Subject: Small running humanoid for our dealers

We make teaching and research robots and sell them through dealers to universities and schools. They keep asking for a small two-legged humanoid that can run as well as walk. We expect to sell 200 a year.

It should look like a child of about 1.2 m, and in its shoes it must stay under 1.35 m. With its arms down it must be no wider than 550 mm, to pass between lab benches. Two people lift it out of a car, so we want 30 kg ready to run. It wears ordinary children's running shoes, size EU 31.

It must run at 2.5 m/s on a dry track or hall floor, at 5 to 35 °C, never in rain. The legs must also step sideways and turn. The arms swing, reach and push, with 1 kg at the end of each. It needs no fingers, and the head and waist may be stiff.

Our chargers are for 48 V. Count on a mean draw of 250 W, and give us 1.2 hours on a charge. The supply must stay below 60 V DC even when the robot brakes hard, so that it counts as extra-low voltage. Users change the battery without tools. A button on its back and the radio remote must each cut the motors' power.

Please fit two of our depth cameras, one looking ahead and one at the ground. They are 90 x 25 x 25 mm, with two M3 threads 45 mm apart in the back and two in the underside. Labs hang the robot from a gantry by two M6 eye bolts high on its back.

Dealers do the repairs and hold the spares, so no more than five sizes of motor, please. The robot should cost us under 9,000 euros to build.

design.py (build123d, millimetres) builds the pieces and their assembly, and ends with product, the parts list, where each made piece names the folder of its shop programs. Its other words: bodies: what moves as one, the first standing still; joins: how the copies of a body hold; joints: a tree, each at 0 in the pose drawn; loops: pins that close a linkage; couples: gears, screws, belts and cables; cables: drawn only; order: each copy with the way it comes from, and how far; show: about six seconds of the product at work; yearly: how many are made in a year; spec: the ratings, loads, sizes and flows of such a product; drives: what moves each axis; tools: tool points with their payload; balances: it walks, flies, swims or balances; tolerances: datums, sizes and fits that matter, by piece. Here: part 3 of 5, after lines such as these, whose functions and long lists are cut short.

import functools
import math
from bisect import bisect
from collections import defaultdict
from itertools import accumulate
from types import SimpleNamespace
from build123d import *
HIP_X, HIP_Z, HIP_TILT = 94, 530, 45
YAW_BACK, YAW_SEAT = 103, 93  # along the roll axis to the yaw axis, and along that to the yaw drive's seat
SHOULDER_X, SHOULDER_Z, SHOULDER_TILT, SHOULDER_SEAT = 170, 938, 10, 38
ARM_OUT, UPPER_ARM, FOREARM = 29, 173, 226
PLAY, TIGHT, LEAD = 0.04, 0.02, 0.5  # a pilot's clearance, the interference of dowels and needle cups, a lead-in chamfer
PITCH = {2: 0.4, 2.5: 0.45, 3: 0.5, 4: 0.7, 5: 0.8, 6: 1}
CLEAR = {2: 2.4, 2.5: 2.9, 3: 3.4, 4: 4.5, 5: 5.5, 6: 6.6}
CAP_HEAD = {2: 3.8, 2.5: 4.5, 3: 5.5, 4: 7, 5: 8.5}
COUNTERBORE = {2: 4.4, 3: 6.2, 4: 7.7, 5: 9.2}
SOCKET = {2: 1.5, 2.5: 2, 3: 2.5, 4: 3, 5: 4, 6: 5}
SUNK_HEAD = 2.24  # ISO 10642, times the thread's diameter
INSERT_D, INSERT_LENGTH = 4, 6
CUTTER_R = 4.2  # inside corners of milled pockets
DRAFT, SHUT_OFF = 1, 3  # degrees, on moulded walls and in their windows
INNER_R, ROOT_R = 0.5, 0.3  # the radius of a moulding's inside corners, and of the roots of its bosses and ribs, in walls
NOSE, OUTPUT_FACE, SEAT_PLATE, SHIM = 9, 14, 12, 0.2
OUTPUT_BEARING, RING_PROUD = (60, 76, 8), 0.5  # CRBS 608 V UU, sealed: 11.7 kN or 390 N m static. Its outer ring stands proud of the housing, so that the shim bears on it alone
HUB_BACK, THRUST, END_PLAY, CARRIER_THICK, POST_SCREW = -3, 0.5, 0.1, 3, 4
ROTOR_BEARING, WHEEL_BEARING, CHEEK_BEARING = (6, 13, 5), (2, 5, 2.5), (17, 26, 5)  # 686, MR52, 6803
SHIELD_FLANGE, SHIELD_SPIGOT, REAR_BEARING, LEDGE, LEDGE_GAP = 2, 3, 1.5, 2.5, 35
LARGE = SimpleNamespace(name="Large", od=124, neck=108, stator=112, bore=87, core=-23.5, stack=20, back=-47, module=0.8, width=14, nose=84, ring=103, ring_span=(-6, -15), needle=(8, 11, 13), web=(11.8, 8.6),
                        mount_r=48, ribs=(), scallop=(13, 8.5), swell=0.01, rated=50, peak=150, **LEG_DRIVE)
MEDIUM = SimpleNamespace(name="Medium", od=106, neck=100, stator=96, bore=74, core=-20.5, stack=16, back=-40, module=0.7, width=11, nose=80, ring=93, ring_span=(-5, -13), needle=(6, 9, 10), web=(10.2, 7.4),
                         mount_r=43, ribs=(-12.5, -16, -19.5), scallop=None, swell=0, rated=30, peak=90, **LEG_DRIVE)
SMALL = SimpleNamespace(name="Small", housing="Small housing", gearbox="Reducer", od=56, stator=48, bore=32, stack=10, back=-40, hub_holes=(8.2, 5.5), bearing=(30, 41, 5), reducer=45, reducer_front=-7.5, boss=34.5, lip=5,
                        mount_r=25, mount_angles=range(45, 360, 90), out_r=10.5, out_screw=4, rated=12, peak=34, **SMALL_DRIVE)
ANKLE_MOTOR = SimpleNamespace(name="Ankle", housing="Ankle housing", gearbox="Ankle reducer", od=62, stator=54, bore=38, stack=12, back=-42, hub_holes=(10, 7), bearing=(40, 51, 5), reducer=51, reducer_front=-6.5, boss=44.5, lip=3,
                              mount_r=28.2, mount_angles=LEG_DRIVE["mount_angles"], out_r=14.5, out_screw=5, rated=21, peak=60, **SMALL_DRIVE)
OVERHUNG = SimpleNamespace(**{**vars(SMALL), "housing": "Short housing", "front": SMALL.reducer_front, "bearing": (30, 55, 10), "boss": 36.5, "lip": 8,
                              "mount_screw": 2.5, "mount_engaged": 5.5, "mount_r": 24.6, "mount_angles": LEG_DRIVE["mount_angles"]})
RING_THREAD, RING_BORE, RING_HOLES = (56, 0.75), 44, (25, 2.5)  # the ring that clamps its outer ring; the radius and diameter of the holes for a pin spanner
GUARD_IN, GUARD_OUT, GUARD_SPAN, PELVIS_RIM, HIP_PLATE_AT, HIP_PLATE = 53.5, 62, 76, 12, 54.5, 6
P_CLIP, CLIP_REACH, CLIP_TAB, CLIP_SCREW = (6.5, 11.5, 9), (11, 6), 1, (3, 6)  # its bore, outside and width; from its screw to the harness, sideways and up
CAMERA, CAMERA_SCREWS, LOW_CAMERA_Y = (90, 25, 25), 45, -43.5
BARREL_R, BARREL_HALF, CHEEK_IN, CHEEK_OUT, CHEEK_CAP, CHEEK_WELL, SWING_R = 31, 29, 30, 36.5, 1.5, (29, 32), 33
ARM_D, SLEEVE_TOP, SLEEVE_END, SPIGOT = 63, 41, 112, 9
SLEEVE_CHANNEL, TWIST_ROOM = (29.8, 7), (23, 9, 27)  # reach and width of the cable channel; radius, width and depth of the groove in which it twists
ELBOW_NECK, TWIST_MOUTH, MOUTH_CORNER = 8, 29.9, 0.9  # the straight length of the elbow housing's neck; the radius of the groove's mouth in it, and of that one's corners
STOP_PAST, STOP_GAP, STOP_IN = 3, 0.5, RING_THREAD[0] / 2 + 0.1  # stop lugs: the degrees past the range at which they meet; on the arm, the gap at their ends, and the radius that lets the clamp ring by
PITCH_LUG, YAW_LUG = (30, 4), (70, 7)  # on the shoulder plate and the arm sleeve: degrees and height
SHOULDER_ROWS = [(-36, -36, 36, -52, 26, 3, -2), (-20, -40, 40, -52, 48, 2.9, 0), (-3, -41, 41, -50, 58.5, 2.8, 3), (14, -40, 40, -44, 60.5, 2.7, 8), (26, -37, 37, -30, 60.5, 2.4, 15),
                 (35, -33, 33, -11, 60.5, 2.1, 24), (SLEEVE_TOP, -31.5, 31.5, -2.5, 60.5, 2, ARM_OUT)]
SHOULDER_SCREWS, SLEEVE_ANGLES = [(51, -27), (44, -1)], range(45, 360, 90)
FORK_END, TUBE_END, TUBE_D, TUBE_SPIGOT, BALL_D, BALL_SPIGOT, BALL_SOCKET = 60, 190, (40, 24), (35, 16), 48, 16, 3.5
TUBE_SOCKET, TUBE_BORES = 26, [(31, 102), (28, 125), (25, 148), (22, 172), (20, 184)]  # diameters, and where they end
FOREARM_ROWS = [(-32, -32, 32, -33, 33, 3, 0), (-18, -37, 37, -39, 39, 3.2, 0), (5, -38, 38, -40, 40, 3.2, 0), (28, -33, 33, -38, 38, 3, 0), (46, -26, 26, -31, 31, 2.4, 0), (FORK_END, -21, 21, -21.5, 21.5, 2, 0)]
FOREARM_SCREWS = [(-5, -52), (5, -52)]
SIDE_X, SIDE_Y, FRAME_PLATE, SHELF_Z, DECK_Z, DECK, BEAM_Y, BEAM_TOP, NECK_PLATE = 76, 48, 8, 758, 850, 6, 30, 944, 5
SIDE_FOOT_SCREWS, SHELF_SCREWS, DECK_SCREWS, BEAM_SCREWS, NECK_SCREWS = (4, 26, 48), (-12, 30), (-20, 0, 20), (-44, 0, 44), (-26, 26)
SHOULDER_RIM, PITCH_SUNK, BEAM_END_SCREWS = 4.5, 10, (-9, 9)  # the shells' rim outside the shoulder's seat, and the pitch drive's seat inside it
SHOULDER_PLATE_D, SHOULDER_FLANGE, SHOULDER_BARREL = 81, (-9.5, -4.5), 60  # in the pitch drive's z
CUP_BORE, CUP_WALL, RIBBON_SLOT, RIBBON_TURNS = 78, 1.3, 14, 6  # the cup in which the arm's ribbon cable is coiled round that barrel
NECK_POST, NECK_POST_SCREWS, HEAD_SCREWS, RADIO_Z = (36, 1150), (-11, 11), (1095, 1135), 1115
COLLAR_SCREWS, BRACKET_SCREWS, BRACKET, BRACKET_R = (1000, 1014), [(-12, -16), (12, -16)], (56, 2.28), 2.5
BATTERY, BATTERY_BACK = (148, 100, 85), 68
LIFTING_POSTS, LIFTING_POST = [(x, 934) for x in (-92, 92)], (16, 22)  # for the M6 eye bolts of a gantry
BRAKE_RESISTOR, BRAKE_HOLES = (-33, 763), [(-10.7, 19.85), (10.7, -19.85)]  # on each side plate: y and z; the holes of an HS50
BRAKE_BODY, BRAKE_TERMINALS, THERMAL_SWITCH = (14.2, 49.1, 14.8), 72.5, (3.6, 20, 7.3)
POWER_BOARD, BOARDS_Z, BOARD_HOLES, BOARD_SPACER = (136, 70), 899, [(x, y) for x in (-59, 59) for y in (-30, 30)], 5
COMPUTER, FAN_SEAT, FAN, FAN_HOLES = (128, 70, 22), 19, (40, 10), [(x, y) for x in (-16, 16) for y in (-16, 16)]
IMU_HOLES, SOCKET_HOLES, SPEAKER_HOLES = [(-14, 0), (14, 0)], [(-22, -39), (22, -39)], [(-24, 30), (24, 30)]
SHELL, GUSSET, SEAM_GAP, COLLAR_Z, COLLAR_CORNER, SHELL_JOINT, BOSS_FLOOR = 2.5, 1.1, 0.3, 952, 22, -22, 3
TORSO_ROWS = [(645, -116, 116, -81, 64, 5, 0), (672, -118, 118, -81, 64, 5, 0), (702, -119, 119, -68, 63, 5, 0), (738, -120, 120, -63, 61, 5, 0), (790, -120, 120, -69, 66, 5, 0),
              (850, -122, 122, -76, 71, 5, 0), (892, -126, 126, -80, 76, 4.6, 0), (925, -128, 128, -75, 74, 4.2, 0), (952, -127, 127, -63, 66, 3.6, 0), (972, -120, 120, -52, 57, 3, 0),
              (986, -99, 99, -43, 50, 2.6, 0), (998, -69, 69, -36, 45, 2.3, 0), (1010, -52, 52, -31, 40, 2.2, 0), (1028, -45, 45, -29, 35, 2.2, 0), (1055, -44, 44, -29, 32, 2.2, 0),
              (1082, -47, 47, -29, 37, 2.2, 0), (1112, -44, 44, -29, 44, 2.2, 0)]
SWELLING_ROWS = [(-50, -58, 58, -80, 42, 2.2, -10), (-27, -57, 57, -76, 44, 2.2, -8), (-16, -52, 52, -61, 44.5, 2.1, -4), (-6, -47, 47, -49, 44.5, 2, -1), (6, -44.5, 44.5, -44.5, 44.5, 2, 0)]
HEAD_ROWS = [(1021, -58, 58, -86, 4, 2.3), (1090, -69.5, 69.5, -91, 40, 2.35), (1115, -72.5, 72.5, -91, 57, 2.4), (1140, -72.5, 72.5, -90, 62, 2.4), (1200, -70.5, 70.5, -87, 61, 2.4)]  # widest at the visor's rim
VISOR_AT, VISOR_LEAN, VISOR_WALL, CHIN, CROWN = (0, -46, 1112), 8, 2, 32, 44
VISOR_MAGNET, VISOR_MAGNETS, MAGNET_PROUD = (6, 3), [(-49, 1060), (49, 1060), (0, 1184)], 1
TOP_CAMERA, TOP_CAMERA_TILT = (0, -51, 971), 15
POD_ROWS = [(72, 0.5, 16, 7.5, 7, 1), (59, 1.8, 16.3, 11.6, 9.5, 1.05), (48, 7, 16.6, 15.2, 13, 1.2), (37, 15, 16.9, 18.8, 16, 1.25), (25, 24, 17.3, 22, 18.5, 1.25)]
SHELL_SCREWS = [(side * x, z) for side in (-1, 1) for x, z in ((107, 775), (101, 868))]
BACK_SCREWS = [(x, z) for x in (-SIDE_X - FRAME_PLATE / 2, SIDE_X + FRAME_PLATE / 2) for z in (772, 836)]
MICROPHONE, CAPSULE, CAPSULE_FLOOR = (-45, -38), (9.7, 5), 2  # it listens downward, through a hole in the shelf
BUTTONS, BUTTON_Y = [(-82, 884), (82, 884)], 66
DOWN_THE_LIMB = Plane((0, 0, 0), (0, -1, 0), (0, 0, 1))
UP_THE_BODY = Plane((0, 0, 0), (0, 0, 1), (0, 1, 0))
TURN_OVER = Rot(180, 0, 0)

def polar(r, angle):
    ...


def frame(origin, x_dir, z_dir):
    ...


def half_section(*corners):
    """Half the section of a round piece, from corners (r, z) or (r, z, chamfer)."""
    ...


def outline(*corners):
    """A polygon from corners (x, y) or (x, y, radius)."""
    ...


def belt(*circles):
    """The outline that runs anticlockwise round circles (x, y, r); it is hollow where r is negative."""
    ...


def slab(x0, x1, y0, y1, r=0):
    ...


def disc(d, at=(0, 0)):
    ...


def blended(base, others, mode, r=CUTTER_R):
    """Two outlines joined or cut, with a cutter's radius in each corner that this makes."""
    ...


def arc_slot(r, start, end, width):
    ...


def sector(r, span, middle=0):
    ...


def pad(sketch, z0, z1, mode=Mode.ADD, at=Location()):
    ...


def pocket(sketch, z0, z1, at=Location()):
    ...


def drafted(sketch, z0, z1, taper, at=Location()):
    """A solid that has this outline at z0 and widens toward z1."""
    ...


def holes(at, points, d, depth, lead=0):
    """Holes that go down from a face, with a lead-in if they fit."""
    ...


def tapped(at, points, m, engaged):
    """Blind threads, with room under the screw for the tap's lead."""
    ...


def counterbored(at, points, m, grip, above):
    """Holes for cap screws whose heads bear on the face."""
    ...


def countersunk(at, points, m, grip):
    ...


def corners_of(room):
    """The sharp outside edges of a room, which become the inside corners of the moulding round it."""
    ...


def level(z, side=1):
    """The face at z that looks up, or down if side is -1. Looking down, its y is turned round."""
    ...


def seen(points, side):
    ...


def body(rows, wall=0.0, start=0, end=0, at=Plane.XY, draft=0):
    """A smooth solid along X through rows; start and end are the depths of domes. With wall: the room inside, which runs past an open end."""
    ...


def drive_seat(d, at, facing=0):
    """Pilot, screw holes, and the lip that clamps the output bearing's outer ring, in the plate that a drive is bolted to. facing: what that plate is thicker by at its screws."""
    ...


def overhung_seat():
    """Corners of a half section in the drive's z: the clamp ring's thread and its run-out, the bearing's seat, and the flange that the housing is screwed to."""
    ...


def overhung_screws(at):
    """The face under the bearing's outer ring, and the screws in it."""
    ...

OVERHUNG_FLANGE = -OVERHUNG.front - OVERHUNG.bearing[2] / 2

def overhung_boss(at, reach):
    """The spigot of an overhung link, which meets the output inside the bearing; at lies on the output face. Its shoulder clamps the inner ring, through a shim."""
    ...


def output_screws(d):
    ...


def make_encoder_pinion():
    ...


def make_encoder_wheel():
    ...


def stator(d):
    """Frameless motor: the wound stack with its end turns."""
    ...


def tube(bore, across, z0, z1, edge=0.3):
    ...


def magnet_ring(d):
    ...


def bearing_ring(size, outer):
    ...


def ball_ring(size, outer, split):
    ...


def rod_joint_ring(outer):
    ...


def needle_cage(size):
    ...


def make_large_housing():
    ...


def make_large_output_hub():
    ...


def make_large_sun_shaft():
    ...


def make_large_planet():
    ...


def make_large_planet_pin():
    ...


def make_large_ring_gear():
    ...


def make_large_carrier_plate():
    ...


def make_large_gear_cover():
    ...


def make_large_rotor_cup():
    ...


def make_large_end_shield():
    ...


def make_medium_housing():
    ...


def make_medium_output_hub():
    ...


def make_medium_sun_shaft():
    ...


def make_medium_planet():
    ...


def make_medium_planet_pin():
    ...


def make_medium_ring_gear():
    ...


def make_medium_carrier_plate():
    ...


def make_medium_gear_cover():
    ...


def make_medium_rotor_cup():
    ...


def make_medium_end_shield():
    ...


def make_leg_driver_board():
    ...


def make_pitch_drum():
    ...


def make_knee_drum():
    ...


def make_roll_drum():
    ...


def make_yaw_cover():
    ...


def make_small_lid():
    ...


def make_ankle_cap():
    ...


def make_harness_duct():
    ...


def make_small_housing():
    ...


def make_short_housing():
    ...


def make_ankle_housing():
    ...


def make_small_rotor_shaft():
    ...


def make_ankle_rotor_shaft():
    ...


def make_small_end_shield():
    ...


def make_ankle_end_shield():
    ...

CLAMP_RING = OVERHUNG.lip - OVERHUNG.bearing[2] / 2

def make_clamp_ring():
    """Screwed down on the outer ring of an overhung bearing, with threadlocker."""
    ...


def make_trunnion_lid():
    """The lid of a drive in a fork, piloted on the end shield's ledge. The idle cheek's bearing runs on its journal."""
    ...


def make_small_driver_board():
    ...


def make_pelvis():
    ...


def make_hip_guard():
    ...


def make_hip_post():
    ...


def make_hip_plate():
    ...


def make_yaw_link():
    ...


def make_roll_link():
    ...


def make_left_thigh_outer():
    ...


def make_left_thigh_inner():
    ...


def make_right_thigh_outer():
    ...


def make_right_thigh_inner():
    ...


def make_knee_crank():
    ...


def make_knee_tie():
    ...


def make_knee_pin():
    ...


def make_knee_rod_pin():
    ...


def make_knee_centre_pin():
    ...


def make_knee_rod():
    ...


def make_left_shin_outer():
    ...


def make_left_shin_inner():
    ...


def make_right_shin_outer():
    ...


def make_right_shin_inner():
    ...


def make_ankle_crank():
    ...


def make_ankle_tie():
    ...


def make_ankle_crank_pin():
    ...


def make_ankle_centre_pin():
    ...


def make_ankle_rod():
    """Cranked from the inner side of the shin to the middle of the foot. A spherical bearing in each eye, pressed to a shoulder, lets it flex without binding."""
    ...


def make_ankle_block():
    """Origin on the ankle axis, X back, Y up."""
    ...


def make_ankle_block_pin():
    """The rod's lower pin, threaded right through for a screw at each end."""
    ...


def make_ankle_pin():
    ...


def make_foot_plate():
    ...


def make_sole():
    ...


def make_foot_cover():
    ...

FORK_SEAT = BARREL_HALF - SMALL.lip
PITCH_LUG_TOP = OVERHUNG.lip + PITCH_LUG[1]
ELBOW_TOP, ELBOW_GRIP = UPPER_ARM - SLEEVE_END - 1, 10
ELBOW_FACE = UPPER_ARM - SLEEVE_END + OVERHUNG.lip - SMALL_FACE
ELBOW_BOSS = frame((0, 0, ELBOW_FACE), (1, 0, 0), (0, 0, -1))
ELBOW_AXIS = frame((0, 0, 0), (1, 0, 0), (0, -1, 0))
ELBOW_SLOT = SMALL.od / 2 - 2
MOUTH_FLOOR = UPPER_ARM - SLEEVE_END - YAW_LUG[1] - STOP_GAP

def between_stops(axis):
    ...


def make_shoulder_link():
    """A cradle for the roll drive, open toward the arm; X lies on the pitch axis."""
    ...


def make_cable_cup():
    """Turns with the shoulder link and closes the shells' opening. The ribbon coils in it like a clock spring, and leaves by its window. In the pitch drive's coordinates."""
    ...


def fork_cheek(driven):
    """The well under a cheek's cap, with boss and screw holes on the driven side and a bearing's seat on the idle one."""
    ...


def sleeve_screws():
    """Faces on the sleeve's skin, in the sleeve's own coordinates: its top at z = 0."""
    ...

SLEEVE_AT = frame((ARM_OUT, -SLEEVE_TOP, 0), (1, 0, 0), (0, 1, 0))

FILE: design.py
@functools.cache
def shoulder_skin():
    with BuildPart() as part:
        add(body(SHOULDER_ROWS, at=Plane((0, 0, 0), (0, -1, 0), (1, 0, 0))))
        pad(belt((0, 0, 30), (-7, -35, -4.4), (-1, -45, 2), (66, -45, 2), (36, -9, 31)), -CHEEK_OUT, CHEEK_OUT, Mode.INTERSECT)
        pocket(disc(2 * SWING_R) + outline((0, 0), (70, 22), (70, 50), (-50, 50), (-50, -36), (-3, -36)), -CHEEK_IN, CHEEK_IN)
        pad(disc(SMALL.od - PLAY), -SPIGOT, 1, at=SLEEVE_AT)
        pocket(slab(14, 44, -60, -12, 5), -19, 19)
        pocket(slab(14, 44, -SLEEVE_TOP + 4, -12, 5), -26, 26)
        for at in sleeve_screws():
            holes(SLEEVE_AT * at, [(0, 0)], 3, 12)
    return part.part


def make_upper_arm_driven_half():
    with BuildPart() as part:
        add(shoulder_skin())
        pocket(slab(-60, 80, -70, 60), -45, 0)
        fork_cheek(True)
        tapped(level(0, -1), seen(SHOULDER_SCREWS, -1), 3, 8)
    return part.part


def make_upper_arm_idle_half():
    with BuildPart() as part:
        add(shoulder_skin())
        pocket(slab(-60, 80, -70, 60), 0, 45)
        fork_cheek(False)
        counterbored(level(-12, -1), seen(SHOULDER_SCREWS, -1), 3, 12, 30)
    return part.part


def cheek_cap(shape):
    with BuildPart() as part:
        pad(shape, 0, CHEEK_CAP)
        chamfer(part.edges().group_by(Axis.Z)[-1], 0.5)
        pad(disc(CHEEK_WELL[0] - 0.2) - disc(CHEEK_WELL[0] - 3), -0.4, 0)
    return part.part


def make_shoulder_cap():
    return cheek_cap(belt((0, 0, 29), (14, 0, 24)))


def make_elbow_cap():
    return cheek_cap(disc(46))


SLEEVE_SEAT = level(SLEEVE_TOP - SLEEVE_END + OVERHUNG.lip, -1)


def sleeve_blank():
    """With the collar from which its stop lugs are milled."""
    end, r = SLEEVE_TOP - SLEEVE_END, TWIST_MOUTH - 0.3
    collar = [(r, end), (r, end - YAW_LUG[1]), (STOP_IN, end - YAW_LUG[1]), (STOP_IN, end - 0.1)]
    with BuildPart() as part:
        revolve(half_section((SMALL.od / 2, 0, LEAD), (ARM_D / 2, 0, LEAD), (ARM_D / 2, end, LEAD), *collar, *[(r, SLEEVE_SEAT.position.Z - z) for r, z in overhung_seat()]), Axis.Z)
    return part.part


def twist_sector(span, middle):
    """A stretch of the groove's mouth. The sleeve's lugs end as it does, so that they bear over their whole width."""
    with BuildSketch() as sketch:
        add(sector(TWIST_MOUTH, span, middle))
        fillet(sketch.vertices().sort_by_distance((0, 0, 0))[1:], MOUTH_CORNER)
    return sketch.sketch


def sleeve_channel():
    """The way of the elbow's flat cable, open to the bore, so that the cable is laid in with its plugs on."""
    reach, width = SLEEVE_CHANNEL
    return slab(-reach, 0, -width / 2, width / 2)


def milled_sleeve():
    """With a stretch of its collar left, which the channel parts into a stop lug on each side of the cable."""
    with BuildPart() as part:
        add(sleeve_blank())
        pocket(disc(ARM_D) - twist_sector(YAW_LUG[0], 180), OVERHUNG.lip, OVERHUNG.lip + YAW_LUG[1], SLEEVE_SEAT)
    return part.part


def make_arm_sleeve():
    with BuildPart() as part:
        add(milled_sleeve())
        countersunk(*overhung_screws(SLEEVE_SEAT), OVERHUNG_FLANGE)
        for at in sleeve_screws():
            countersunk(at, [(0, 0)], 3, 5)
        pocket(sleeve_channel(), 0, SLEEVE_TOP - SLEEVE_END - YAW_LUG[1])
    return part.part


def elbow_blank():
    """Turned about the arm's axis, Z; the elbow's axis is Y."""
    top, well, floor = ELBOW_TOP, 15, ELBOW_FACE - ELBOW_GRIP
    with BuildPart() as part:
        with BuildSketch(Plane.XZ):
            with BuildLine():
                ThreePointArc((ARM_D / 2, top - ELBOW_NECK), (29.5, 40), (42, 17))
                Polyline((42, 17), (42, -BARREL_R - 1), (well, -BARREL_R - 1), (well, floor), (0, floor), (0, top), (ARM_D / 2, top), (ARM_D / 2, top - ELBOW_NECK))
            make_face()
        revolve(axis=Axis.Z)
        overhung_boss(ELBOW_BOSS, ELBOW_FACE - top + 1)
    return part.part


def make_elbow_housing():
    side_view = belt((0, 0, BARREL_R), (59, 38, -30), (36, 70, 2), (-36, 70, 2), (-59, 38, -30))
    with BuildPart() as part:
        add(elbow_blank())
        pad(side_view, -50, 50, Mode.INTERSECT, ELBOW_AXIS)
        for side in (1, -1):
            pocket(slab(-50, 50, -50, 45), side * BARREL_HALF, side * 50, ELBOW_AXIS)
        holes(ELBOW_AXIS * level(-BARREL_HALF, -1), [(0, 0)], SMALL.od, BARREL_HALF + FORK_SEAT, LEAD)
        drive_seat(SMALL, ELBOW_AXIS * level(FORK_SEAT))
        holes(ELBOW_BOSS * level(ELBOW_GRIP), output_screws(SMALL), CLEAR[SMALL.out_screw], ELBOW_GRIP)
        r, width, depth = TWIST_ROOM
        pocket(disc(2 * r + width) - disc(2 * r - width), ELBOW_TOP - depth, ELBOW_TOP)
        pocket(twist_sector(between_stops("arm yaw") + YAW_LUG[0], 90) - disc(2 * r), MOUTH_FLOOR, ELBOW_TOP)  # its mouth, under the sleeve's channel; its ends stop the sleeve's lugs
        pocket(arc_slot(r, 80, 100, width - 0.4), ELBOW_SLOT, ELBOW_TOP - depth)  # the plug passes here
    return part.part


@functools.cache
def forearm_skin():
    """The bridge is cut back at the front, where it meets the upper arm at full flexion."""
    with BuildPart() as part:
        add(body(FOREARM_ROWS, at=DOWN_THE_LIMB))
        pad(belt((0, 0, 29), (-30, -60, 9), (30, -60, 9)), -CHEEK_OUT, CHEEK_OUT, Mode.INTERSECT)
        pocket(disc(2 * SWING_R) + outline((5, -32), (-45, -62), (-45, 40), (45, 40), (45, -24), (10, -24)), -CHEEK_IN, CHEEK_IN)
    return part.part


def make_forearm_driven_half():
    with BuildPart() as part:
        add(forearm_skin())
        pocket(slab(-60, 60, -70, 60), -45, 0)
        pocket(disc(TUBE_SPIGOT[0]), TUBE_SOCKET, FORK_END + 1, frame((0, 0, 0), (0, 0, -1), (0, -1, 0)))
        fork_cheek(True)
        holes(level(0, -1), seen(FOREARM_SCREWS, -1), 3, 23.3)
    return part.part


def make_forearm_idle_half():
    with BuildPart() as part:
        add(forearm_skin())
        pocket(slab(-60, 60, -70, 60), 0, 45)
        pocket(disc(TUBE_SPIGOT[0]), TUBE_SOCKET, FORK_END + 1, frame((0, 0, 0), (0, 0, 1), (0, -1, 0)))
        fork_cheek(False)
        counterbored(level(-18.5, -1), seen(FOREARM_SCREWS, -1), 3, 18.5, 20)
    return part.part


TUBE_SIDE = frame((0, -TUBE_D[0] / 2, 0), (1, 0, 0), (0, -1, 0))


def make_forearm_tube():
    """Along Z, with the elbow's axis at z = 0. Its spigot is a little larger than its socket, so that the two screws through it draw the forearm's halves tight on it."""
    spigot, top, tip = TUBE_SPIGOT[0] / 2 + TIGHT, TUBE_SPIGOT[1] - FORK_END, -FOREARM + 4
    with BuildPart() as part:
        revolve(half_section((0, top), (spigot, top, LEAD), (spigot, -FORK_END), (TUBE_D[0] / 2, -FORK_END), (TUBE_D[1] / 2, -TUBE_END), (BALL_SPIGOT / 2, -TUBE_END), (BALL_SPIGOT / 2, tip, 1), (0, tip)), Axis.Z)
        for d, end in TUBE_BORES:
            holes(level(top), [(0, 0)], d, end + top)
        holes(TUBE_SIDE, FOREARM_SCREWS, CLEAR[3], TUBE_D[0])
    return part.part


def make_hand_ball():
    """Ribbed rubber, on the tube's end; its origin is the ball's centre."""
    r, neck, top = BALL_D / 2, TUBE_D[1] / 2 + 1, FOREARM - TUBE_END
    with BuildPart() as part:
        with BuildSketch(Plane.XZ):
            with BuildLine():
                ThreePointArc((0, -r), (r, 0), polar(r, 48))
                ThreePointArc(polar(r, 48), (neck + 0.6, 25), (neck, top))
                Polyline((neck, top), (BALL_SPIGOT / 2 + 0.05, top), (BALL_SPIGOT / 2 + 0.05, BALL_SOCKET), (0, BALL_SOCKET), (0, -r))
            make_face()
        revolve(axis=Axis.Z)
        for y in range(-18, 19, 6):
            groove = disc(BALL_D + 4) - disc(2 * math.sqrt(r * r - y * y) - 3.5)
            pocket(groove & slab(-30, 30, -30, 9), y - 0.8, y + 0.8, Plane.XZ.location)
    return part.part


# ======== Torso frame

ROLL_WAY, YAW_WAY = Vector(0, *polar(1, HIP_TILT)), Vector(0, *polar(1, HIP_TILT + 90))
PELVIS_AT = frame(Vector(0, 0, HIP_Z) + ROLL_WAY * YAW_BACK + YAW_WAY * YAW_SEAT, (1, 0, 0), YAW_WAY)
HIP_PLATE_TOP = PELVIS_AT * level(HIP_PLATE_AT + HIP_PLATE)
FROM_BEHIND = frame((0, 0, 0), (-1, 0, 0), (0, 1, 0))  # X to the right, Y up, Z back
FROM_AHEAD = Plane.XZ.location  # X to the left, Y up, Z forward
SIDEWAYS = Plane.YZ.location  # X back, Y up, Z to the left


def shoulder_seat(side):
    out = Vector(side * polar(1, SHOULDER_TILT)[0], 0, polar(1, SHOULDER_TILT)[1])
    return frame(Vector(side * SHOULDER_X, 0, SHOULDER_Z) - out * SHOULDER_SEAT, (0, 1, 0), out)


BEAM_END = SHOULDER_FLANGE[0] - PITCH_SUNK  # in the shoulder seat's z


def beam_end_screws():
    return [(x * (BEAM_Y + FRAME_PLATE / 2), y) for x in (1, -1) for y in BEAM_END_SCREWS]


def side_plate_threads():
    standing = SIDEWAYS.inverse()
    return [(standing * HIP_PLATE_TOP * TURN_OVER, [(0, -y) for y in SIDE_FOOT_SCREWS], 4, 10), (standing * level(DECK_Z), [(0, y) for y in DECK_SCREWS], 4, 10),
            (standing * FROM_BEHIND * level(SIDE_Y), [(0, z) for _, z in BACK_SCREWS[:2]], 3, 7)]


def make_side_plate():
    """X back, Y up; the foot stands on the hip plate."""
    foot = lambda y: (y, HIP_PLATE_TOP.position.Z + (y - HIP_PLATE_TOP.position.Y) * math.tan(math.radians(HIP_TILT)))
    half = FRAME_PLATE / 2
    with BuildPart() as part:
        pad(outline((-SIDE_Y, DECK_Z), foot(-SIDE_Y), (*foot(9), 7), (SIDE_Y, foot(9)[1]), (SIDE_Y, DECK_Z)), -half, half)
        pocket(outline((-41, 791, 7), (-15, 791, 7), (-15, 770, 7), (36, 770, 9), (36, 835, 9), (-41, 835, 9)), -half, half)
        holes(level(half), [(y, SHELF_Z + DECK / 2) for y in SHELF_SCREWS], CLEAR[3], FRAME_PLATE)
        holes(level(half) * Pos(*BRAKE_RESISTOR), BRAKE_HOLES + seen(BRAKE_HOLES, -1), 3, FRAME_PLATE)
        for row in side_plate_threads():
            tapped(*row)
    return part.part


def brake_seat(side):
    return SIDEWAYS * Pos(*BRAKE_RESISTOR) * level(side * (SIDE_X + FRAME_PLATE), side)


def shelf_threads():
    return [(frame((side * SIDE_X, 0, DECK / 2), (0, 1, 0), (side, 0, 0)), [(y, 0) for y in SHELF_SCREWS], 3, 8) for side in (1, -1)]


def make_battery_shelf():
    with BuildPart() as part:
        pad(slab(-SIDE_X, SIDE_X, -SIDE_Y + 2, SIDE_Y, 3), 0, DECK)
        for side in (1, -1):
            pocket(slab(side * 31, side * 64, -30, 41, 7), 0, DECK)
        for row in shelf_threads():
            tapped(*row)
        pocket(slab(-25, 25, -32, 20, 7), 0, DECK)
        holes(level(DECK), SOCKET_HOLES + SPEAKER_HOLES, 3, DECK)
        holes(level(DECK), [MICROPHONE], CAPSULE[0] + 0.1, DECK - CAPSULE_FLOOR)
        holes(level(DECK), [MICROPHONE], CAPSULE[0] - 2.2, DECK)
    return part.part


def deck_screws():
    return [(side * (SIDE_X + FRAME_PLATE / 2), y) for side in (1, -1) for y in DECK_SCREWS]


def beam_screws():
    return [(x, side * (BEAM_Y + FRAME_PLATE / 2)) for side in (1, -1) for x in BEAM_SCREWS]


LATCH_THREAD = (frame((0, SIDE_Y + 4, DECK / 2), (1, 0, 0), (0, 1, 0)), [(0, 0)], 4, 7)


def make_deck():
    with BuildPart() as part:
        pad(slab(-SIDE_X - FRAME_PLATE - 1, SIDE_X + FRAME_PLATE + 1, -SIDE_Y + 6, SIDE_Y + 4, 5), 0, DECK)
        for side in (1, -1):
            pocket(slab(side * 21, side * 72, -27, 27, 7), 0, DECK)
            pocket(slab(-15, 15, side * 13, side * 27, 6.5), 0, DECK)
            pocket(slab(side * 12, side * 72, BEAM_Y + FRAME_PLATE + 1, 70, 7), 0, DECK)
        countersunk(level(DECK), deck_screws(), 4, DECK)
        countersunk(level(0, -1), beam_screws(), 4, DECK)
        holes(level(DECK), IMU_HOLES, 3, DECK)
        tapped(*LATCH_THREAD)
    return part.part


def beam_threads():
    standing = FROM_AHEAD.inverse()
    return [(standing * level(DECK_Z + DECK, -1), [(x, 0) for x in BEAM_SCREWS], 4, 6), (standing * level(BEAM_TOP), [(x, 0) for x in NECK_SCREWS], 4, 7),
            *[(standing * shoulder_seat(side) * level(BEAM_END), [(0, y) for y in BEAM_END_SCREWS], 4, 11) for side in (1, -1)]]


def make_shoulder_beam():
    """X across, Y up. Front and rear beam are alike."""
    half, foot, standing = FRAME_PLATE / 2, DECK_Z + DECK, FROM_AHEAD.inverse()
    seat = standing * shoulder_seat(1) * level(BEAM_END, -1)
    low, high = sorted([(p.X, p.Y) for p in ((seat * Pos(0, y)).position for y in (14, -14))], key=lambda p: p[1])
    right = [(66, foot), (66, 896, 12), low, high, (100, BEAM_TOP)]
    with BuildPart() as part:
        pad(outline(*right, *[(-c[0], *c[1:]) for c in right[::-1]]), -half, half)
        for side in (1, -1):
            pocket(slab(side * 4, side * 54, foot + 11, BEAM_TOP - 12, 7), -half, half)
            pocket(outline((side * 66, 908, 4.2), (side * 81, 913, 4.2), (side * 81, 937, 4.2), (side * 66, 937, 4.2)), -half, half)
        countersunk(level(half), LIFTING_POSTS, 6, FRAME_PLATE)
        for row in beam_threads():
            tapped(*row)
        holes(level(half), [(x, BOARDS_Z + y) for x, y in BOARD_HOLES], 3, FRAME_PLATE)
    return part.part


def make_lifting_post():
    """Threaded right through: the beam's screw takes its foot, and an eye bolt the rest."""
    d, length = LIFTING_POST
    with BuildPart() as part:
        add(pin(d, length, LEAD))
        holes(level(length), [(0, 0)], 6, length)
    return part.part


def shoulder_plate_blank():
    """With the collar from which its stop lug is milled."""
    r, barrel, (back, flange), top = SHOULDER_PLATE_D / 2, SHOULDER_BARREL / 2, SHOULDER_FLANGE, PITCH_LUG_TOP
    with BuildPart() as part:
        revolve(half_section(*overhung_seat(), (SMALL.od / 2, back, LEAD), (r, back, LEAD), (r, flange), (barrel, flange), (barrel, top), (STOP_IN, top), (STOP_IN, OVERHUNG.lip + 0.1)), Axis.Z)
    return part.part


def make_shoulder_plate():
    """In the pitch drive's z, with Y up. The ribbon passes the flange by a notch, and is wound on the barrel."""
    back, flange = SHOULDER_FLANGE
    with BuildPart() as part:
        add(shoulder_plate_blank())
        pocket(sector(SHOULDER_PLATE_D / 2, 360 - PITCH_LUG[0], 180), OVERHUNG.lip, PITCH_LUG_TOP)
        countersunk(*overhung_screws(Location()), OVERHUNG_FLANGE)
        countersunk(level(flange), beam_end_screws(), 4, flange - back)
        pocket(slab(-RIBBON_SLOT / 2, RIBBON_SLOT / 2, -SHOULDER_PLATE_D, -SHOULDER_BARREL / 2 - 0.2, CUTTER_R), back, flange)
    return part.part


def neck_screws():
    return [(x, side * (BEAM_Y + FRAME_PLATE / 2)) for side in (1, -1) for x in NECK_SCREWS]


def make_neck_plate():
    with BuildPart() as part:
        pad(slab(-34, 34, -BEAM_Y - FRAME_PLATE - 2, BEAM_Y + FRAME_PLATE + 2, 6), 0, NECK_PLATE)
        holes(level(NECK_PLATE), [(0, 19)], 20, NECK_PLATE)
        holes(level(NECK_PLATE), BRACKET_SCREWS, 3, NECK_PLATE)
        countersunk(level(NECK_PLATE), neck_screws(), 4, NECK_PLATE)
        countersunk(level(0, -1), [(x, 0) for x in NECK_POST_SCREWS], 4, NECK_PLATE)
    return part.part


NECK_POST_THREADS = (FROM_AHEAD.inverse() * level(BEAM_TOP + NECK_PLATE, -1), [(x, 0) for x in NECK_POST_SCREWS], 4, 7)


def make_neck_post():
    half, foot = FRAME_PLATE / 2, BEAM_TOP + NECK_PLATE
    width, top = NECK_POST
    with BuildPart() as part:
        pad(outline((-width / 2, foot), (width / 2, foot), (10, top, 8), (-10, top, 8)), -half, half)
        pocket(belt((0, foot + 22, 7), (0, COLLAR_SCREWS[0] - 17, 7)), -half, half)
        pocket(belt((0, COLLAR_SCREWS[1] + 15, 7.5), (0, HEAD_SCREWS[0] - 15, 7)), -half, half)
        holes(level(half), [(0, z) for z in COLLAR_SCREWS + HEAD_SCREWS], CLEAR[3], FRAME_PLATE)
        tapped(*NECK_POST_THREADS)
    return part.part


def make_power_board():
    with BuildPart() as part:
        pad(slab(-POWER_BOARD[0] / 2, POWER_BOARD[0] / 2, -POWER_BOARD[1] / 2, POWER_BOARD[1] / 2), 0, 1.6)
        holes(level(1.6), BOARD_HOLES, 3.2, 1.6)
    return part.part


# ======== Shells

TOP_CAMERA_AT = Pos(*TOP_CAMERA) * Rot(TOP_CAMERA_TILT, 0, 0)
VISOR_PLANE = Pos(*VISOR_AT) * Rot(90 - VISOR_LEAN, 0, 0)


@functools.cache
def torso_form(wall):
    """Trunk and neck, with the shoulders' swellings."""
    with BuildPart() as part:
        add(body(TORSO_ROWS, wall, at=UP_THE_BODY, draft=1.5))
        for side in (1, -1):
            seat = Plane(shoulder_seat(side))
            add(body(SWELLING_ROWS, wall, at=Plane(seat.origin, seat.z_dir, seat.y_dir * side)))
    return part.part


@functools.cache
def torso_wall():
    outside, inside = torso_form(0), torso_form(SHELL)
    with BuildPart() as part:
        add(outside)
        add(inside, mode=Mode.SUBTRACT)
    return part.part


def visor_rim(z):
    return VISOR_AT[1] + (z - VISOR_AT[2]) * math.tan(math.radians(VISOR_LEAN))


@functools.cache
def skull(wall):
    widest = [visor_rim(z) for z in (HEAD_ROWS[0][0] + CHIN, *(row[0] for row in HEAD_ROWS[1:-1]), HEAD_ROWS[-1][0] - CROWN)]
    return body([(*row, y) for row, y in zip(HEAD_ROWS, widest)], wall, start=CHIN, end=CROWN, at=UP_THE_BODY, draft=1)


def collar_cut(gap):
    """The V in which the neck stands."""
    return drafted(outline((-50 - gap, COLLAR_Z - gap, COLLAR_CORNER + gap), (50 + gap, COLLAR_Z - gap, COLLAR_CORNER + gap), (100 + gap, 1012), (100, 1150), (-100, 1150), (-100 - gap, 1012)), -1, 100, SHUT_OFF, FROM_AHEAD)


def half_space(at):
    """All that lies above a face."""
    with BuildPart() as part:
        pad(slab(-1400, 1400, -1400, 1400), 0, 600, at=at)
    return part.part


def shoulder_cuts(way):
    """What lies beyond the shoulders' rims, which lean back from the seam on the chest (-1) and on the back (1)."""
    cuts = []
    for side in (1, -1):
        with BuildPart() as cut:
            pad(slab(-75, 75, -75, 75), 0, 40, at=shoulder_seat(side) * level(SHOULDER_RIM) * Rot(0, way * SHUT_OFF, 0))
        cuts.append(cut.part)
    return cuts


UNDER_CHEST, UNDER_BACK = HIP_PLATE_TOP * level(1.5, -1), HIP_PLATE_TOP * FROM_AHEAD * level(-GUARD_OUT - 2)


def boss_core(p, bore, y0, y1, seat=(INSERT_LENGTH, 0)):
    """What the core pin leaves open in a boss. seat: its depth, and the shoulder under it."""
    end = y0 + math.copysign(seat[0], y1 - y0)
    with BuildPart() as part:
        pad(disc(bore, p), y0, end, at=FROM_BEHIND)
        add(drafted(disc(bore - 2 * seat[1], p), end, y1, -0.55, FROM_BEHIND))
    return part.part


def bosses(points, d, bore, y0, y1, limit, seat=(INSERT_LENGTH, 0)):
    """Cored bosses along y, from y0 into the wall of a shell."""
    with BuildPart() as part:
        for p in points:
            add(drafted(disc(d, p), y0, y1, 0.6, FROM_BEHIND))
            if bore:
                add(boss_core(p, bore, y0, y1, seat), mode=Mode.SUBTRACT)
        add(limit, mode=Mode.INTERSECT)
    return part.part


def ribbed_boss(p, d, y0, y1, reach):
    """A boss along y, blended into two gussets that have this reach at y1."""
    section = lambda draft, w: blended(disc(d + 2 * draft), [belt((-w, 0, GUSSET / 2 + draft), (w, 0, GUSSET / 2 + draft))], Mode.ADD, INNER_R * SHELL)
    with BuildPart() as part:
        loft([FROM_BEHIND * Pos(*p, y) * section((y - y0) / 100, w) for y, w in ((y0, d / 2 + 1.5), (y1, reach))])
    return part.part


def make_chest_shell():
    wall, posts = torso_wall(), bosses(SHELL_SCREWS, 8, INSERT_D, SHELL_JOINT, -90, torso_form(SHELL / 2))
    with BuildPart() as part:
        add([wall, posts])
        add([half_space(FROM_BEHIND), half_space(UNDER_CHEST), collar_cut(SEAM_GAP), *shoulder_cuts(-1)], mode=Mode.SUBTRACT)
    return part.part


def back_openings():
    """The battery's door and the lifting posts' windows; screw wells, vents over the computer's fan and the buttons' wells."""
    bottom, (w, _, high) = SHELF_Z + DECK, BATTERY
    with BuildPart() as part:
        for points, y, d, hole in ((SHELL_SCREWS, SHELL_JOINT, COUNTERBORE[3], CLEAR[3]), (BACK_SCREWS, SIDE_Y, COUNTERBORE[3], CLEAR[3]), (BUTTONS, BUTTON_Y - BOSS_FLOOR, 17, 7.2)):
            for p in points:
                add(drafted(disc(d, p), y + BOSS_FLOOR, 90, 0.6, FROM_BEHIND))
                pad(disc(hole, p), y, y + BOSS_FLOOR, at=FROM_BEHIND)
        add(drafted(slab(-w / 2 + 0.4, w / 2 - 0.4, bottom + 0.4, bottom + high - 0.4, 3.5), 40, 90, SHUT_OFF, FROM_BEHIND))
        add(drafted(slab(-12, 12, DECK_Z - 10, DECK_Z + 12, 3), 50, 90, SHUT_OFF, FROM_BEHIND))
        for x, z in LIFTING_POSTS:
            add(drafted(slab(x - 10, x + 10, z - 10, z + 14, 3), 45, 90, SHUT_OFF, FROM_BEHIND))
        for x in range(-35, 36, 10):
            add(drafted(slab(x - 1.5, x + 1.5, 879, 919), 66, 90, SHUT_OFF, FROM_BEHIND))
    return part.part


def make_back_shell():
    """With the nape."""
    wall, limit, head = torso_wall(), torso_form(SHELL / 2), skull(-SEAM_GAP)
    posts = [bosses(points, d, 0, y, 90, limit) for points, d, y in ((SHELL_SCREWS, 9.6, SHELL_JOINT), (BACK_SCREWS, 9.6, SIDE_Y), (BUTTONS, 21, BUTTON_Y - BOSS_FLOOR))]
    with BuildPart() as part:
        add(wall)
        add([half_space(FROM_AHEAD), half_space(UNDER_BACK), head, *shoulder_cuts(1)], mode=Mode.SUBTRACT)
        add(posts)
        add(back_openings(), mode=Mode.SUBTRACT)
    return part.part

def camera_pod(wall):
    """The swelling in the collar that hides the upper camera; wall is measured out from its inside."""
    z, half = TOP_CAMERA[2], CAMERA[0] / 2
    with BuildPart() as part:
        loft([FROM_AHEAD * level(y) * slab(-half - wide - wall * lean, half + wide + wall * lean, z - low - wall, z + high + wall, corner + wall) for y, wide, low, high, corner, lean in POD_ROWS])
        add(half_space(TOP_CAMERA_AT * FROM_AHEAD * level(CAMERA[1] / 2 + 0.3 + wall)), mode=Mode.SUBTRACT)
    return part.part


def camera_window():
    return drafted(belt(*[(x, TOP_CAMERA[2] - 3.5, 9.5) for x in (-34, 34)]), 56, 80, SHUT_OFF, FROM_AHEAD)


def make_collar():
    """Throat and collar."""
    neck, room, head, posts = torso_form(0), torso_form(SHELL), skull(-SEAM_GAP), bosses([(0, z) for z in COLLAR_SCREWS], 8, INSERT_D, -FRAME_PLATE / 2, -60, torso_form(SHELL / 2))
    with BuildPart() as part:
        add([neck, camera_pod(2)])
        add([room, camera_pod(0), camera_window()], mode=Mode.SUBTRACT)
        add(posts)
        add(collar_cut(0), mode=Mode.INTERSECT)
        add([half_space(FROM_BEHIND), head], mode=Mode.SUBTRACT)
    return part.part


def post_window():
    return drafted(slab(-16, 16, 1040, 1064, 3), -25, 30, SHUT_OFF, FROM_BEHIND)


def make_head_shell():
    """Its magnets stand proud, and locate the visor in its seats. The bosses have round roots"""
    (d, thick), outside, inside, screws_at = VISOR_MAGNET, skull(0), skull(SHELL), [(0, z) for z in HEAD_SCREWS]
    seats = [drafted(disc(d + 2.5, p), visor_rim(p[1]), 45, 0.6, FROM_BEHIND) for p in VISOR_MAGNETS]
    posts = [*seats, *[ribbed_boss(p, 8, FRAME_PLATE / 2, 70, 22) for p in screws_at]]
    cores = [boss_core(p, INSERT_D, FRAME_PLATE / 2, 70) for p in screws_at] + [boss_core(p, d + 0.3, visor_rim(p[1]), 45, (thick - MAGNET_PROUD, 0.25)) for p in VISOR_MAGNETS]
    with BuildPart() as room:
        add(inside)
        add(posts, mode=Mode.SUBTRACT)
        fillet([edge for edge in corners_of(room.part) if any(post.distance_to(edge @ 0.5) < 0.01 for post in posts)], ROOT_R * SHELL)
    with BuildPart() as part:
        add(outside)
        add([room.part, post_window()], mode=Mode.SUBTRACT)
        add([half_space(VISOR_PLANE) - seats, *[core & inside for core in cores]], mode=Mode.SUBTRACT)
    return part.part


def make_camera_bezel():
    """X across, Y up; y = 0 on the hip plate's underside."""
    with BuildPart() as part:
        pad(outline((-51, -29, 6), (51, -29, 6), (56, HIP_PLATE + 1, 2), (-56, HIP_PLATE + 1, 2)), 0, 3)
        pocket(belt((-34, -CAMERA[2] / 2, 8), (34, -CAMERA[2] / 2, 8)), 0, 3)
    return part.part


def bracket_line():
    """The bracket's outer face, seen from the side: the end of its foot, its corner, the camera's middle and its top."""
    middle, lean = (TOP_CAMERA_AT * Pos(0, CAMERA[1] / 2, 0)).position, math.radians(TOP_CAMERA_TILT)
    high = middle.Z - BEAM_TOP - NECK_PLATE
    return [(-9, 0), (middle.Y + high * math.tan(lean), 0), (middle.Y, high), (middle.Y - 7 * math.sin(lean), high + 7 * math.cos(lean))]


def make_camera_bracket():
    (width, thick), (heel, corner, _, top) = BRACKET, bracket_line()
    inward = Vector(*polar(thick, TOP_CAMERA_TILT))
    inner = (corner[0] + thick * math.tan(math.radians(45 - TOP_CAMERA_TILT / 2)), thick, BRACKET_R)
    with BuildPart() as part:
        pad(outline(heel, (heel[0], thick), inner, (top[0] + inward.X, top[1] + inward.Y), top, (*corner, BRACKET_R + thick)), -width / 2, width / 2, at=SIDEWAYS)
        holes(level(thick), BRACKET_SCREWS, CLEAR[3], thick)
        holes(level(-BEAM_TOP - NECK_PLATE) * TOP_CAMERA_AT * FROM_AHEAD * level(-CAMERA[1] / 2), [(x * CAMERA_SCREWS / 2, 0) for x in (1, -1)], CLEAR[3], thick)
    return part.part


def make_visor():
    (d, thick), gap, outside, inside = VISOR_MAGNET, 0.2, skull(0), skull(VISOR_WALL)
    seats = [bosses([p], d + 2.5, d + 0.3, visor_rim(p[1]) - gap, -95, skull(VISOR_WALL / 2), (thick + MAGNET_PROUD - gap, 0.25)) for p in VISOR_MAGNETS]
    with BuildPart() as part:
        add(outside)
        add(inside, mode=Mode.SUBTRACT)
        add(half_space(VISOR_PLANE), mode=Mode.INTERSECT)
        add(seats)
    return part.part


# ======== Bought parts

def screw(standard, m, length):
    head, tip = {"ISO4762": CAP_HEAD.get(m, 0), "ISO10642": SUNK_HEAD * m, "ISO7380": 1.75 * m}[standard] / 2, (m / 2, -length, 0.1 * m)
    corners, top, key = {"ISO4762": ([(m / 2, 0), (head, 0), (head, m, 0.1 * m)], m, SOCKET[m]),
                         "ISO10642": ([(m / 2, m / 2 - head), (head, 0)], 0, 0.62 * m),
                         "ISO7380": ([(m / 2, 0), (head, 0), (head, 0.08 * m), (0.75 * head, 0.35 * m), (0.42 * m, 0.55 * m)], 0.55 * m, 0.66 * m)}[standard]
    with BuildPart() as part:
        revolve(half_section((0, -length), tip, *corners, (0, top)), Axis.Z)
        with BuildSketch(Plane.XY.offset(top)):
            RegularPolygon(key / 2, 6, major_radius=False)
        extrude(amount=-0.42 * m, mode=Mode.SUBTRACT)
    return part.part


def pin(d, length, edge=None):
    edge = edge or min(0.1 * d, 0.8)
    with BuildPart() as part:
        revolve(half_section((0, 0), (d / 2, 0, edge), (d / 2, length, edge), (0, length)), Axis.Z)
    return part.part


def make_camera():
    """It looks along -Y; two M3 in its underside and two in its back."""
    w, deep, high = CAMERA
    with BuildPart() as part:
        pad(slab(-w / 2, w / 2, -high / 2, high / 2, 8), -deep / 2, deep / 2, at=FROM_AHEAD)
        holes(FROM_AHEAD * level(deep / 2), [(x, 0) for x in (-32, -14, 16, 32)], 9, 0.6)
        for at in (level(-high / 2, -1), FROM_BEHIND * level(deep / 2)):
            holes(at, [(x * CAMERA_SCREWS / 2, 0) for x in (1, -1)], 3, 7)
    return part.part


def make_battery():
    """Its back at y = 0, with a grip and the tab of its latch screw."""
    w, deep, high = BATTERY
    latch = DECK_Z + DECK / 2 - SHELF_Z - DECK
    with BuildPart() as part:
        pad(slab(-w / 2, w / 2, 0, high, 4), -deep, 0, at=FROM_BEHIND)
        fillet(part.edges().group_by(Axis.Y)[-1], 3)
        pad(slab(-12, 12, high - 5, latch + 8, 3), SIDE_Y + 4 - BATTERY_BACK, SIDE_Y + 9 - BATTERY_BACK, at=FROM_BEHIND)
        pocket(slab(-40, 40, 30, 52, 8), -12, 0, FROM_BEHIND)
        holes(FROM_BEHIND, [(0, latch)], CLEAR[4], 20)
        pocket(disc(14, (0, latch)), SIDE_Y + 9 - BATTERY_BACK, 0, FROM_BEHIND)
    return part.part


def make_latch_screw():
    with BuildPart() as part:
        revolve(half_section((0, -12), (2, -12, 0.4), (2, 0), (4, 0), (4, 14), (8, 14), (8, 19, 0.8), (0, 19)), Axis.Z)
    return part.part


def box_unit(w, deep, high, points, foot):
    """A housed unit with two or four lugs, on z = 0."""
    with BuildPart() as part:
        pad(slab(-w / 2, w / 2, -deep / 2, deep / 2, 2), 0, high)
        for x, y in points:
            pad(belt((x, y, 4), (math.copysign(w / 2 - 4, x), y, 4)), 0, foot)
        holes(level(foot), points, CLEAR[3], foot)
    return part.part


def make_battery_socket():
    return box_unit(34, 14, 22, [(x, 0) for x, _ in SOCKET_HOLES], 3)


def make_inertial_unit():
    return box_unit(21, 24, 10, IMU_HOLES, 3)


def make_speaker():
    with BuildPart() as part:
        add(box_unit(40, 28, 12, [(x, 0) for x, _ in SPEAKER_HOLES], 3))
        pocket(belt((-7, 0, 10), (7, 0, 10)), 10.5, 12)
    return part.part


def make_computer():
    """A single-board computer in a finned case; the fan blows down between the fins."""
    w, high, thick = COMPUTER
    with BuildPart() as part:
        pad(slab(-w / 2, w / 2, -high / 2, high / 2, 3), 0, 3)
        pad(slab(-52, 52, -high / 2 + 3, high / 2, 3), 3, thick - 8)
        for x in range(-50, 51, 5):
            pad(slab(x - 0.8, x + 0.8, -high / 2 + 6, high / 2 - 3), thick - 8, thick if abs(x) > FAN[0] / 2 else FAN_SEAT)
        for p in FAN_HOLES:
            pad(disc(6, p), thick - 8, FAN_SEAT)
        holes(level(FAN_SEAT), FAN_HOLES, 3, 6)
        holes(level(3), BOARD_HOLES, CLEAR[3], 3)
    return part.part


def make_fan():
    half, thick = FAN[0] / 2, FAN[1]
    with BuildPart() as part:
        pad(slab(-half, half, -half, half, 3) - disc(2 * half - 2), 0, thick)
        pad(disc(18), 0, thick - 1)
        for angle in range(0, 360, 60):
            pad(slab(8, half - 0.5, -0.8, 0.8), 0, thick - 2, at=Rot(0, 0, angle))
        holes(level(thick), FAN_HOLES, CLEAR[3], thick)
    return part.part


def make_radio():
    with BuildPart() as part:
        pad(slab(-11, 11, -14, 14, 2), 0, 7)
    return part.part


def make_brake_resistor():
    """Along Y, with a terminal at each end."""
    wide, long, high = BRAKE_BODY
    with BuildPart() as part:
        pad(slab(-wide / 2, wide / 2, -long / 2, long / 2), 0, high)
        for x, y in BRAKE_HOLES:
            pad(slab(0, math.copysign(14, x), y - 4.5, y + 4.5), 0, 2)
        holes(level(2), BRAKE_HOLES, 3.2, 2)
        pad(disc(3, (0, high / 2)), -BRAKE_TERMINALS / 2, BRAKE_TERMINALS / 2, at=FROM_AHEAD)
    return part.part


def make_thermal_switch():
    """It lies on the resistor's side, in that one's coordinates."""
    (thick, long, high), flank = THERMAL_SWITCH, BRAKE_BODY[0] / 2
    with BuildPart() as part:
        pad(slab(flank, flank + thick, -long / 2, long / 2, 0.5), BRAKE_BODY[2] - high - 3, BRAKE_BODY[2] - 3)
    return part.part


def make_grommet():
    with BuildPart() as part:
        revolve(half_section((6, -1.5, 0.5), (10, -1.5, 0.8), (10, 0), (8, 0), (8, 3), (8.6, 3), (7.6, 5.5), (6, 5.5, 0.5)), Axis.Z)
    return part.part


def make_cable_clamp():
    """It grips the leads of two harnesses side by side, level with the driver's sockets."""
    middle = LEDGE + LARGE.board_t + 2.2
    with BuildPart() as part:
        pad(slab(-2, 10, -14, 14, 1.5), 0, 1.5)
        pad(slab(-2, 2, -14, 14, 1.5), 1.5, middle + 2.9)
        pocket(slab(-3, 3, -12.8, 12.8), middle - 1.7, middle + 1.7)
    return part.part


def make_p_clip():
    """z = 0 is its seat, and the harness runs through it along Y."""
    (bore, across, wide), (reach, high) = P_CLIP, CLIP_REACH
    with BuildPart() as part:
        pad(disc(wide) + slab(0, reach, -wide / 2, wide / 2), 0, CLIP_TAB)
        pad(disc(across, (reach, high)) - disc(bore, (reach, high)), -wide / 2, wide / 2, at=Plane.XZ.location)
        holes(level(CLIP_TAB), [(0, 0)], CLEAR[CLIP_SCREW[0]], CLIP_TAB)
    return part.part


def make_microphone():
    """Its sound inlet is at z = 0, and its terminals are on top."""
    return pin(*CAPSULE, 0.3)


def make_button_nut():
    with BuildPart() as part:
        with BuildSketch():
            RegularPolygon(5, 6, major_radius=False)
            Circle(3.5, mode=Mode.SUBTRACT)
        extrude(amount=2)
    return part.part


def make_button():
    with BuildPart() as part:
        revolve(half_section((0, -14), (3.5, -14), (3.5, 0), (5.5, 0), (5.5, 2), (3, 2), (3, 4), (7, 4), (7, 8, 1.5), (0, 8)), Axis.Z)
    return part.part


# ======== The list of pieces

PIECES, MAKERS = {}, {}
AL7075, AL6061, GEAR_STEEL, ALLOY_STEEL = "aluminium 7075-T6", "aluminium 6061-T6", "case-hardening steel 16MnCr5", "alloy steel 42CrMo4"
SILVER, BLACK, BLACK_PLASTIC, GLOSS = "anodised aluminium", "#1d1d20 paint", "#1b1b1d plastic", "#222326 plastic"


def made(material, finish, *makers):
    for maker in makers:
        folder = maker.__name__.removeprefix("make_")
        name = folder.replace("_", " ").capitalize()
        PIECES[name], MAKERS[name] = {"folder": folder, "material": material, "finish": finish}, maker


def bought(name, sold_as, maker, *sizes, **facts):
    PIECES[name], MAKERS[name] = {"bought": sold_as, **facts}, functools.partial(maker, *sizes)
    return name


def tapped_holes(m, points, z0, z1):
    return [{"male": False, "d": m, "pitch": PITCH[m], "from": [x, y, z0], "to": [x, y, z1]} for x, y in points]


def standard_screw(standard, m, length):
    kind = {"ISO4762": "Cap screw", "ISO10642": "Countersunk screw", "ISO7380": "Button screw"}[standard]
    return bought(f"{kind} M{m}x{length}, nylon patch", f"{standard} M{m}x{length}", screw, standard, m, length)


def dowel(d, length):
    return bought(f"Dowel pin {d}x{length}", f"ISO2338 {d}x{length}", pin, d, length)


made(AL6061, BLACK, make_large_housing, make_medium_housing, make_small_housing, make_large_end_shield, make_medium_end_shield, make_small_end_shield, make_arm_sleeve, make_shoulder_plate,
     make_trunnion_lid, make_short_housing, make_ankle_housing, make_ankle_end_shield)
made(AL6061, "aluminium", make_large_rotor_cup, make_medium_rotor_cup)
made(AL7075, SILVER, make_large_output_hub, make_medium_output_hub, make_pelvis, make_hip_plate, make_yaw_link, make_roll_link, make_left_thigh_outer, make_left_thigh_inner, make_right_thigh_outer,
     make_right_thigh_inner, make_knee_crank, make_knee_rod, make_left_shin_outer, make_left_shin_inner, make_right_shin_outer, make_right_shin_inner, make_ankle_crank, make_ankle_rod, make_ankle_block,
     make_foot_plate, make_lifting_post, make_clamp_ring)
made(AL7075, "aluminium", make_large_carrier_plate, make_medium_carrier_plate, make_knee_tie, make_ankle_tie)
made("brass C360", "brass", make_encoder_pinion, make_encoder_wheel)
made("PA6-GF30", BLACK_PLASTIC, make_large_gear_cover, make_medium_gear_cover)
made(AL6061, SILVER, make_hip_guard, make_hip_post, make_side_plate, make_battery_shelf, make_deck, make_shoulder_beam, make_neck_plate, make_neck_post, make_shoulder_link, make_upper_arm_driven_half,
     make_upper_arm_idle_half, make_elbow_housing, make_forearm_driven_half, make_forearm_idle_half, make_forearm_tube)
made(GEAR_STEEL, "steel", make_large_sun_shaft, make_medium_sun_shaft, make_large_planet, make_medium_planet)
made(ALLOY_STEEL, "steel", make_large_ring_gear, make_medium_ring_gear, make_small_rotor_shaft, make_ankle_rotor_shaft, make_ankle_block_pin)
made("bearing steel 100Cr6", "steel", make_large_planet_pin, make_medium_planet_pin, make_knee_pin, make_knee_rod_pin, make_knee_centre_pin, make_ankle_crank_pin, make_ankle_centre_pin)
made("stainless steel 420", "stainless steel", make_ankle_pin)
made("PA12", BLACK_PLASTIC, make_harness_duct, make_cable_cup)
made("PC-ABS", BLACK_PLASTIC, make_pitch_drum, make_knee_drum, make_roll_drum, make_yaw_cover, make_small_lid, make_ankle_cap, make_foot_cover)
made("PC-ABS", GLOSS, make_chest_shell, make_back_shell, make_collar, make_head_shell)
made("ABS", GLOSS, make_camera_bezel)
made("aluminium 5052-H32", "aluminium", make_camera_bracket)
made("PA12", "#55575b paint", make_shoulder_cap)
made("PA12", "#d2d4d7 paint", make_elbow_cap)
made("PC", "#0c0c0e plastic", make_visor)
made("rubber NR", "black rubber", make_hand_ball, make_sole)
made("FR4", "green", make_leg_driver_board, make_small_driver_board, make_power_board)
for threaded, male, ends in (("Clamp ring", True, (0, CLAMP_RING)), ("Shoulder plate", False, (OVERHUNG.lip, OVERHUNG.lip - CLAMP_RING)), ("Arm sleeve", False, (SLEEVE_TOP - SLEEVE_END, SLEEVE_TOP - SLEEVE_END + CLAMP_RING))):
    PIECES[threaded]["threads"] = [{"male": male, "d": RING_THREAD[0], "pitch": RING_THREAD[1], "from": [0, 0, ends[0]], "to": [0, 0, ends[1]]}]

# Each motor gives its drive's torque after a loss of 3% in each gear stage
for size, motor, grams in ((LARGE, "5.2 N m rated, 15.6 N m peak", (440, 140)), (MEDIUM, "3.1 N m rated, 9.4 N m peak", (300, 100)), (SMALL, "0.37 N m rated, 1.05 N m peak", (70, 20)),
                           (ANKLE_MOTOR, "0.63 N m rated, 1.78 N m peak", (97, 29))):
    motor = f"frameless brushless motor {size.stator} x {size.stack}, 48 V, {motor}"
    bought(f"{size.name} stator", motor, stator, size, finish="copper", material="electrical steel", grams=grams[0])
    bought(f"{size.name} rotor", motor, magnet_ring, size, finish="nickel", material="steel", grams=grams[1])
STEEL = {"finish": "steel", "material": "bearing steel"}
for outer_ring, ring_name in enumerate(("inner", "outer")):
    bought(f"Leg output bearing {ring_name} ring", "full-complement crossed roller bearing, sealed on both sides, CRBS608VUU 60x76x8", bearing_ring, OUTPUT_BEARING, outer_ring, **STEEL, grams=47)
    bought(f"Small output bearing {ring_name} ring", "sealed crossed roller bearing CRBT305 30x41x5", bearing_ring, SMALL.bearing, outer_ring, **STEEL, grams=10)
    bought(f"Ankle output bearing {ring_name} ring", "sealed crossed roller bearing CRBT405 40x51x5", bearing_ring, ANKLE_MOTOR.bearing, outer_ring, **STEEL, grams=13)
    bought(f"Arm bearing {ring_name} ring", "sealed crossed roller bearing CRBH3010AUU 30x55x10", bearing_ring, OVERHUNG.bearing, outer_ring, **STEEL, grams=(50, 70)[outer_ring])
    bought(f"Ankle rod bearing {ring_name} ring", "maintenance-free spherical plain bearing GE8C 8x16x8, PTFE lined", rod_joint_ring, outer_ring, **STEEL, grams=3.5)
    bought(f"Rotor bearing {ring_name} ring", "BEARING 686", ball_ring, ROTOR_BEARING, outer_ring, 8.2)
    bought(f"Cheek bearing {ring_name} ring", "BEARING 6803", ball_ring, CHEEK_BEARING, outer_ring, 19.9)
    bought(f"Encoder bearing {ring_name} ring", "miniature ball bearing MR52ZZ 2x5x2.5", ball_ring, WHEEL_BEARING, outer_ring, 3.2, **STEEL, grams=0.1)
# The shims come in steps of 0.02, and each is chosen 0.02 to 0.04 thicker than its gap, so that the screws clamp the bearing's ring before the faces meet
for shim_name, bore, across in (("Inner ring", OUTPUT_BEARING[0] + 0.1, OUTPUT_BEARING[0] + 6), ("Arm", OVERHUNG.bearing[0] + 0.1, OVERHUNG.boss - 0.5),
                                *((f"{size.name} outer ring", OUTPUT_BEARING[0] + 10, size.nose - 0.2) for size in (LARGE, MEDIUM))):
    bought(f"{shim_name} shim", f"graded steel shim ring {bore:.0f} x {across:.0f} x {SHIM}", tube, bore, across, 0, SHIM, 0.02, finish="steel", material="steel", grams=round(7.85 * math.pi * (across ** 2 - bore ** 2) * SHIM / 4000, 1))
for size in (LARGE, MEDIUM):
    bought(f"{size.name} planet needle cage", "needle roller and cage assembly K{}x{}x{}".format(*size.needle), needle_cage, size.needle, **STEEL, grams=size.needle[0] / 2 - 1)
    bought(f"{size.name} planet thrust washer", f"hardened thrust washer {size.needle[0]}x{size.needle[0] + 6}x{THRUST}", tube, size.needle[0] + 0.1, size.needle[0] + 6, 0, THRUST, 0.05, **STEEL, grams=0.4)
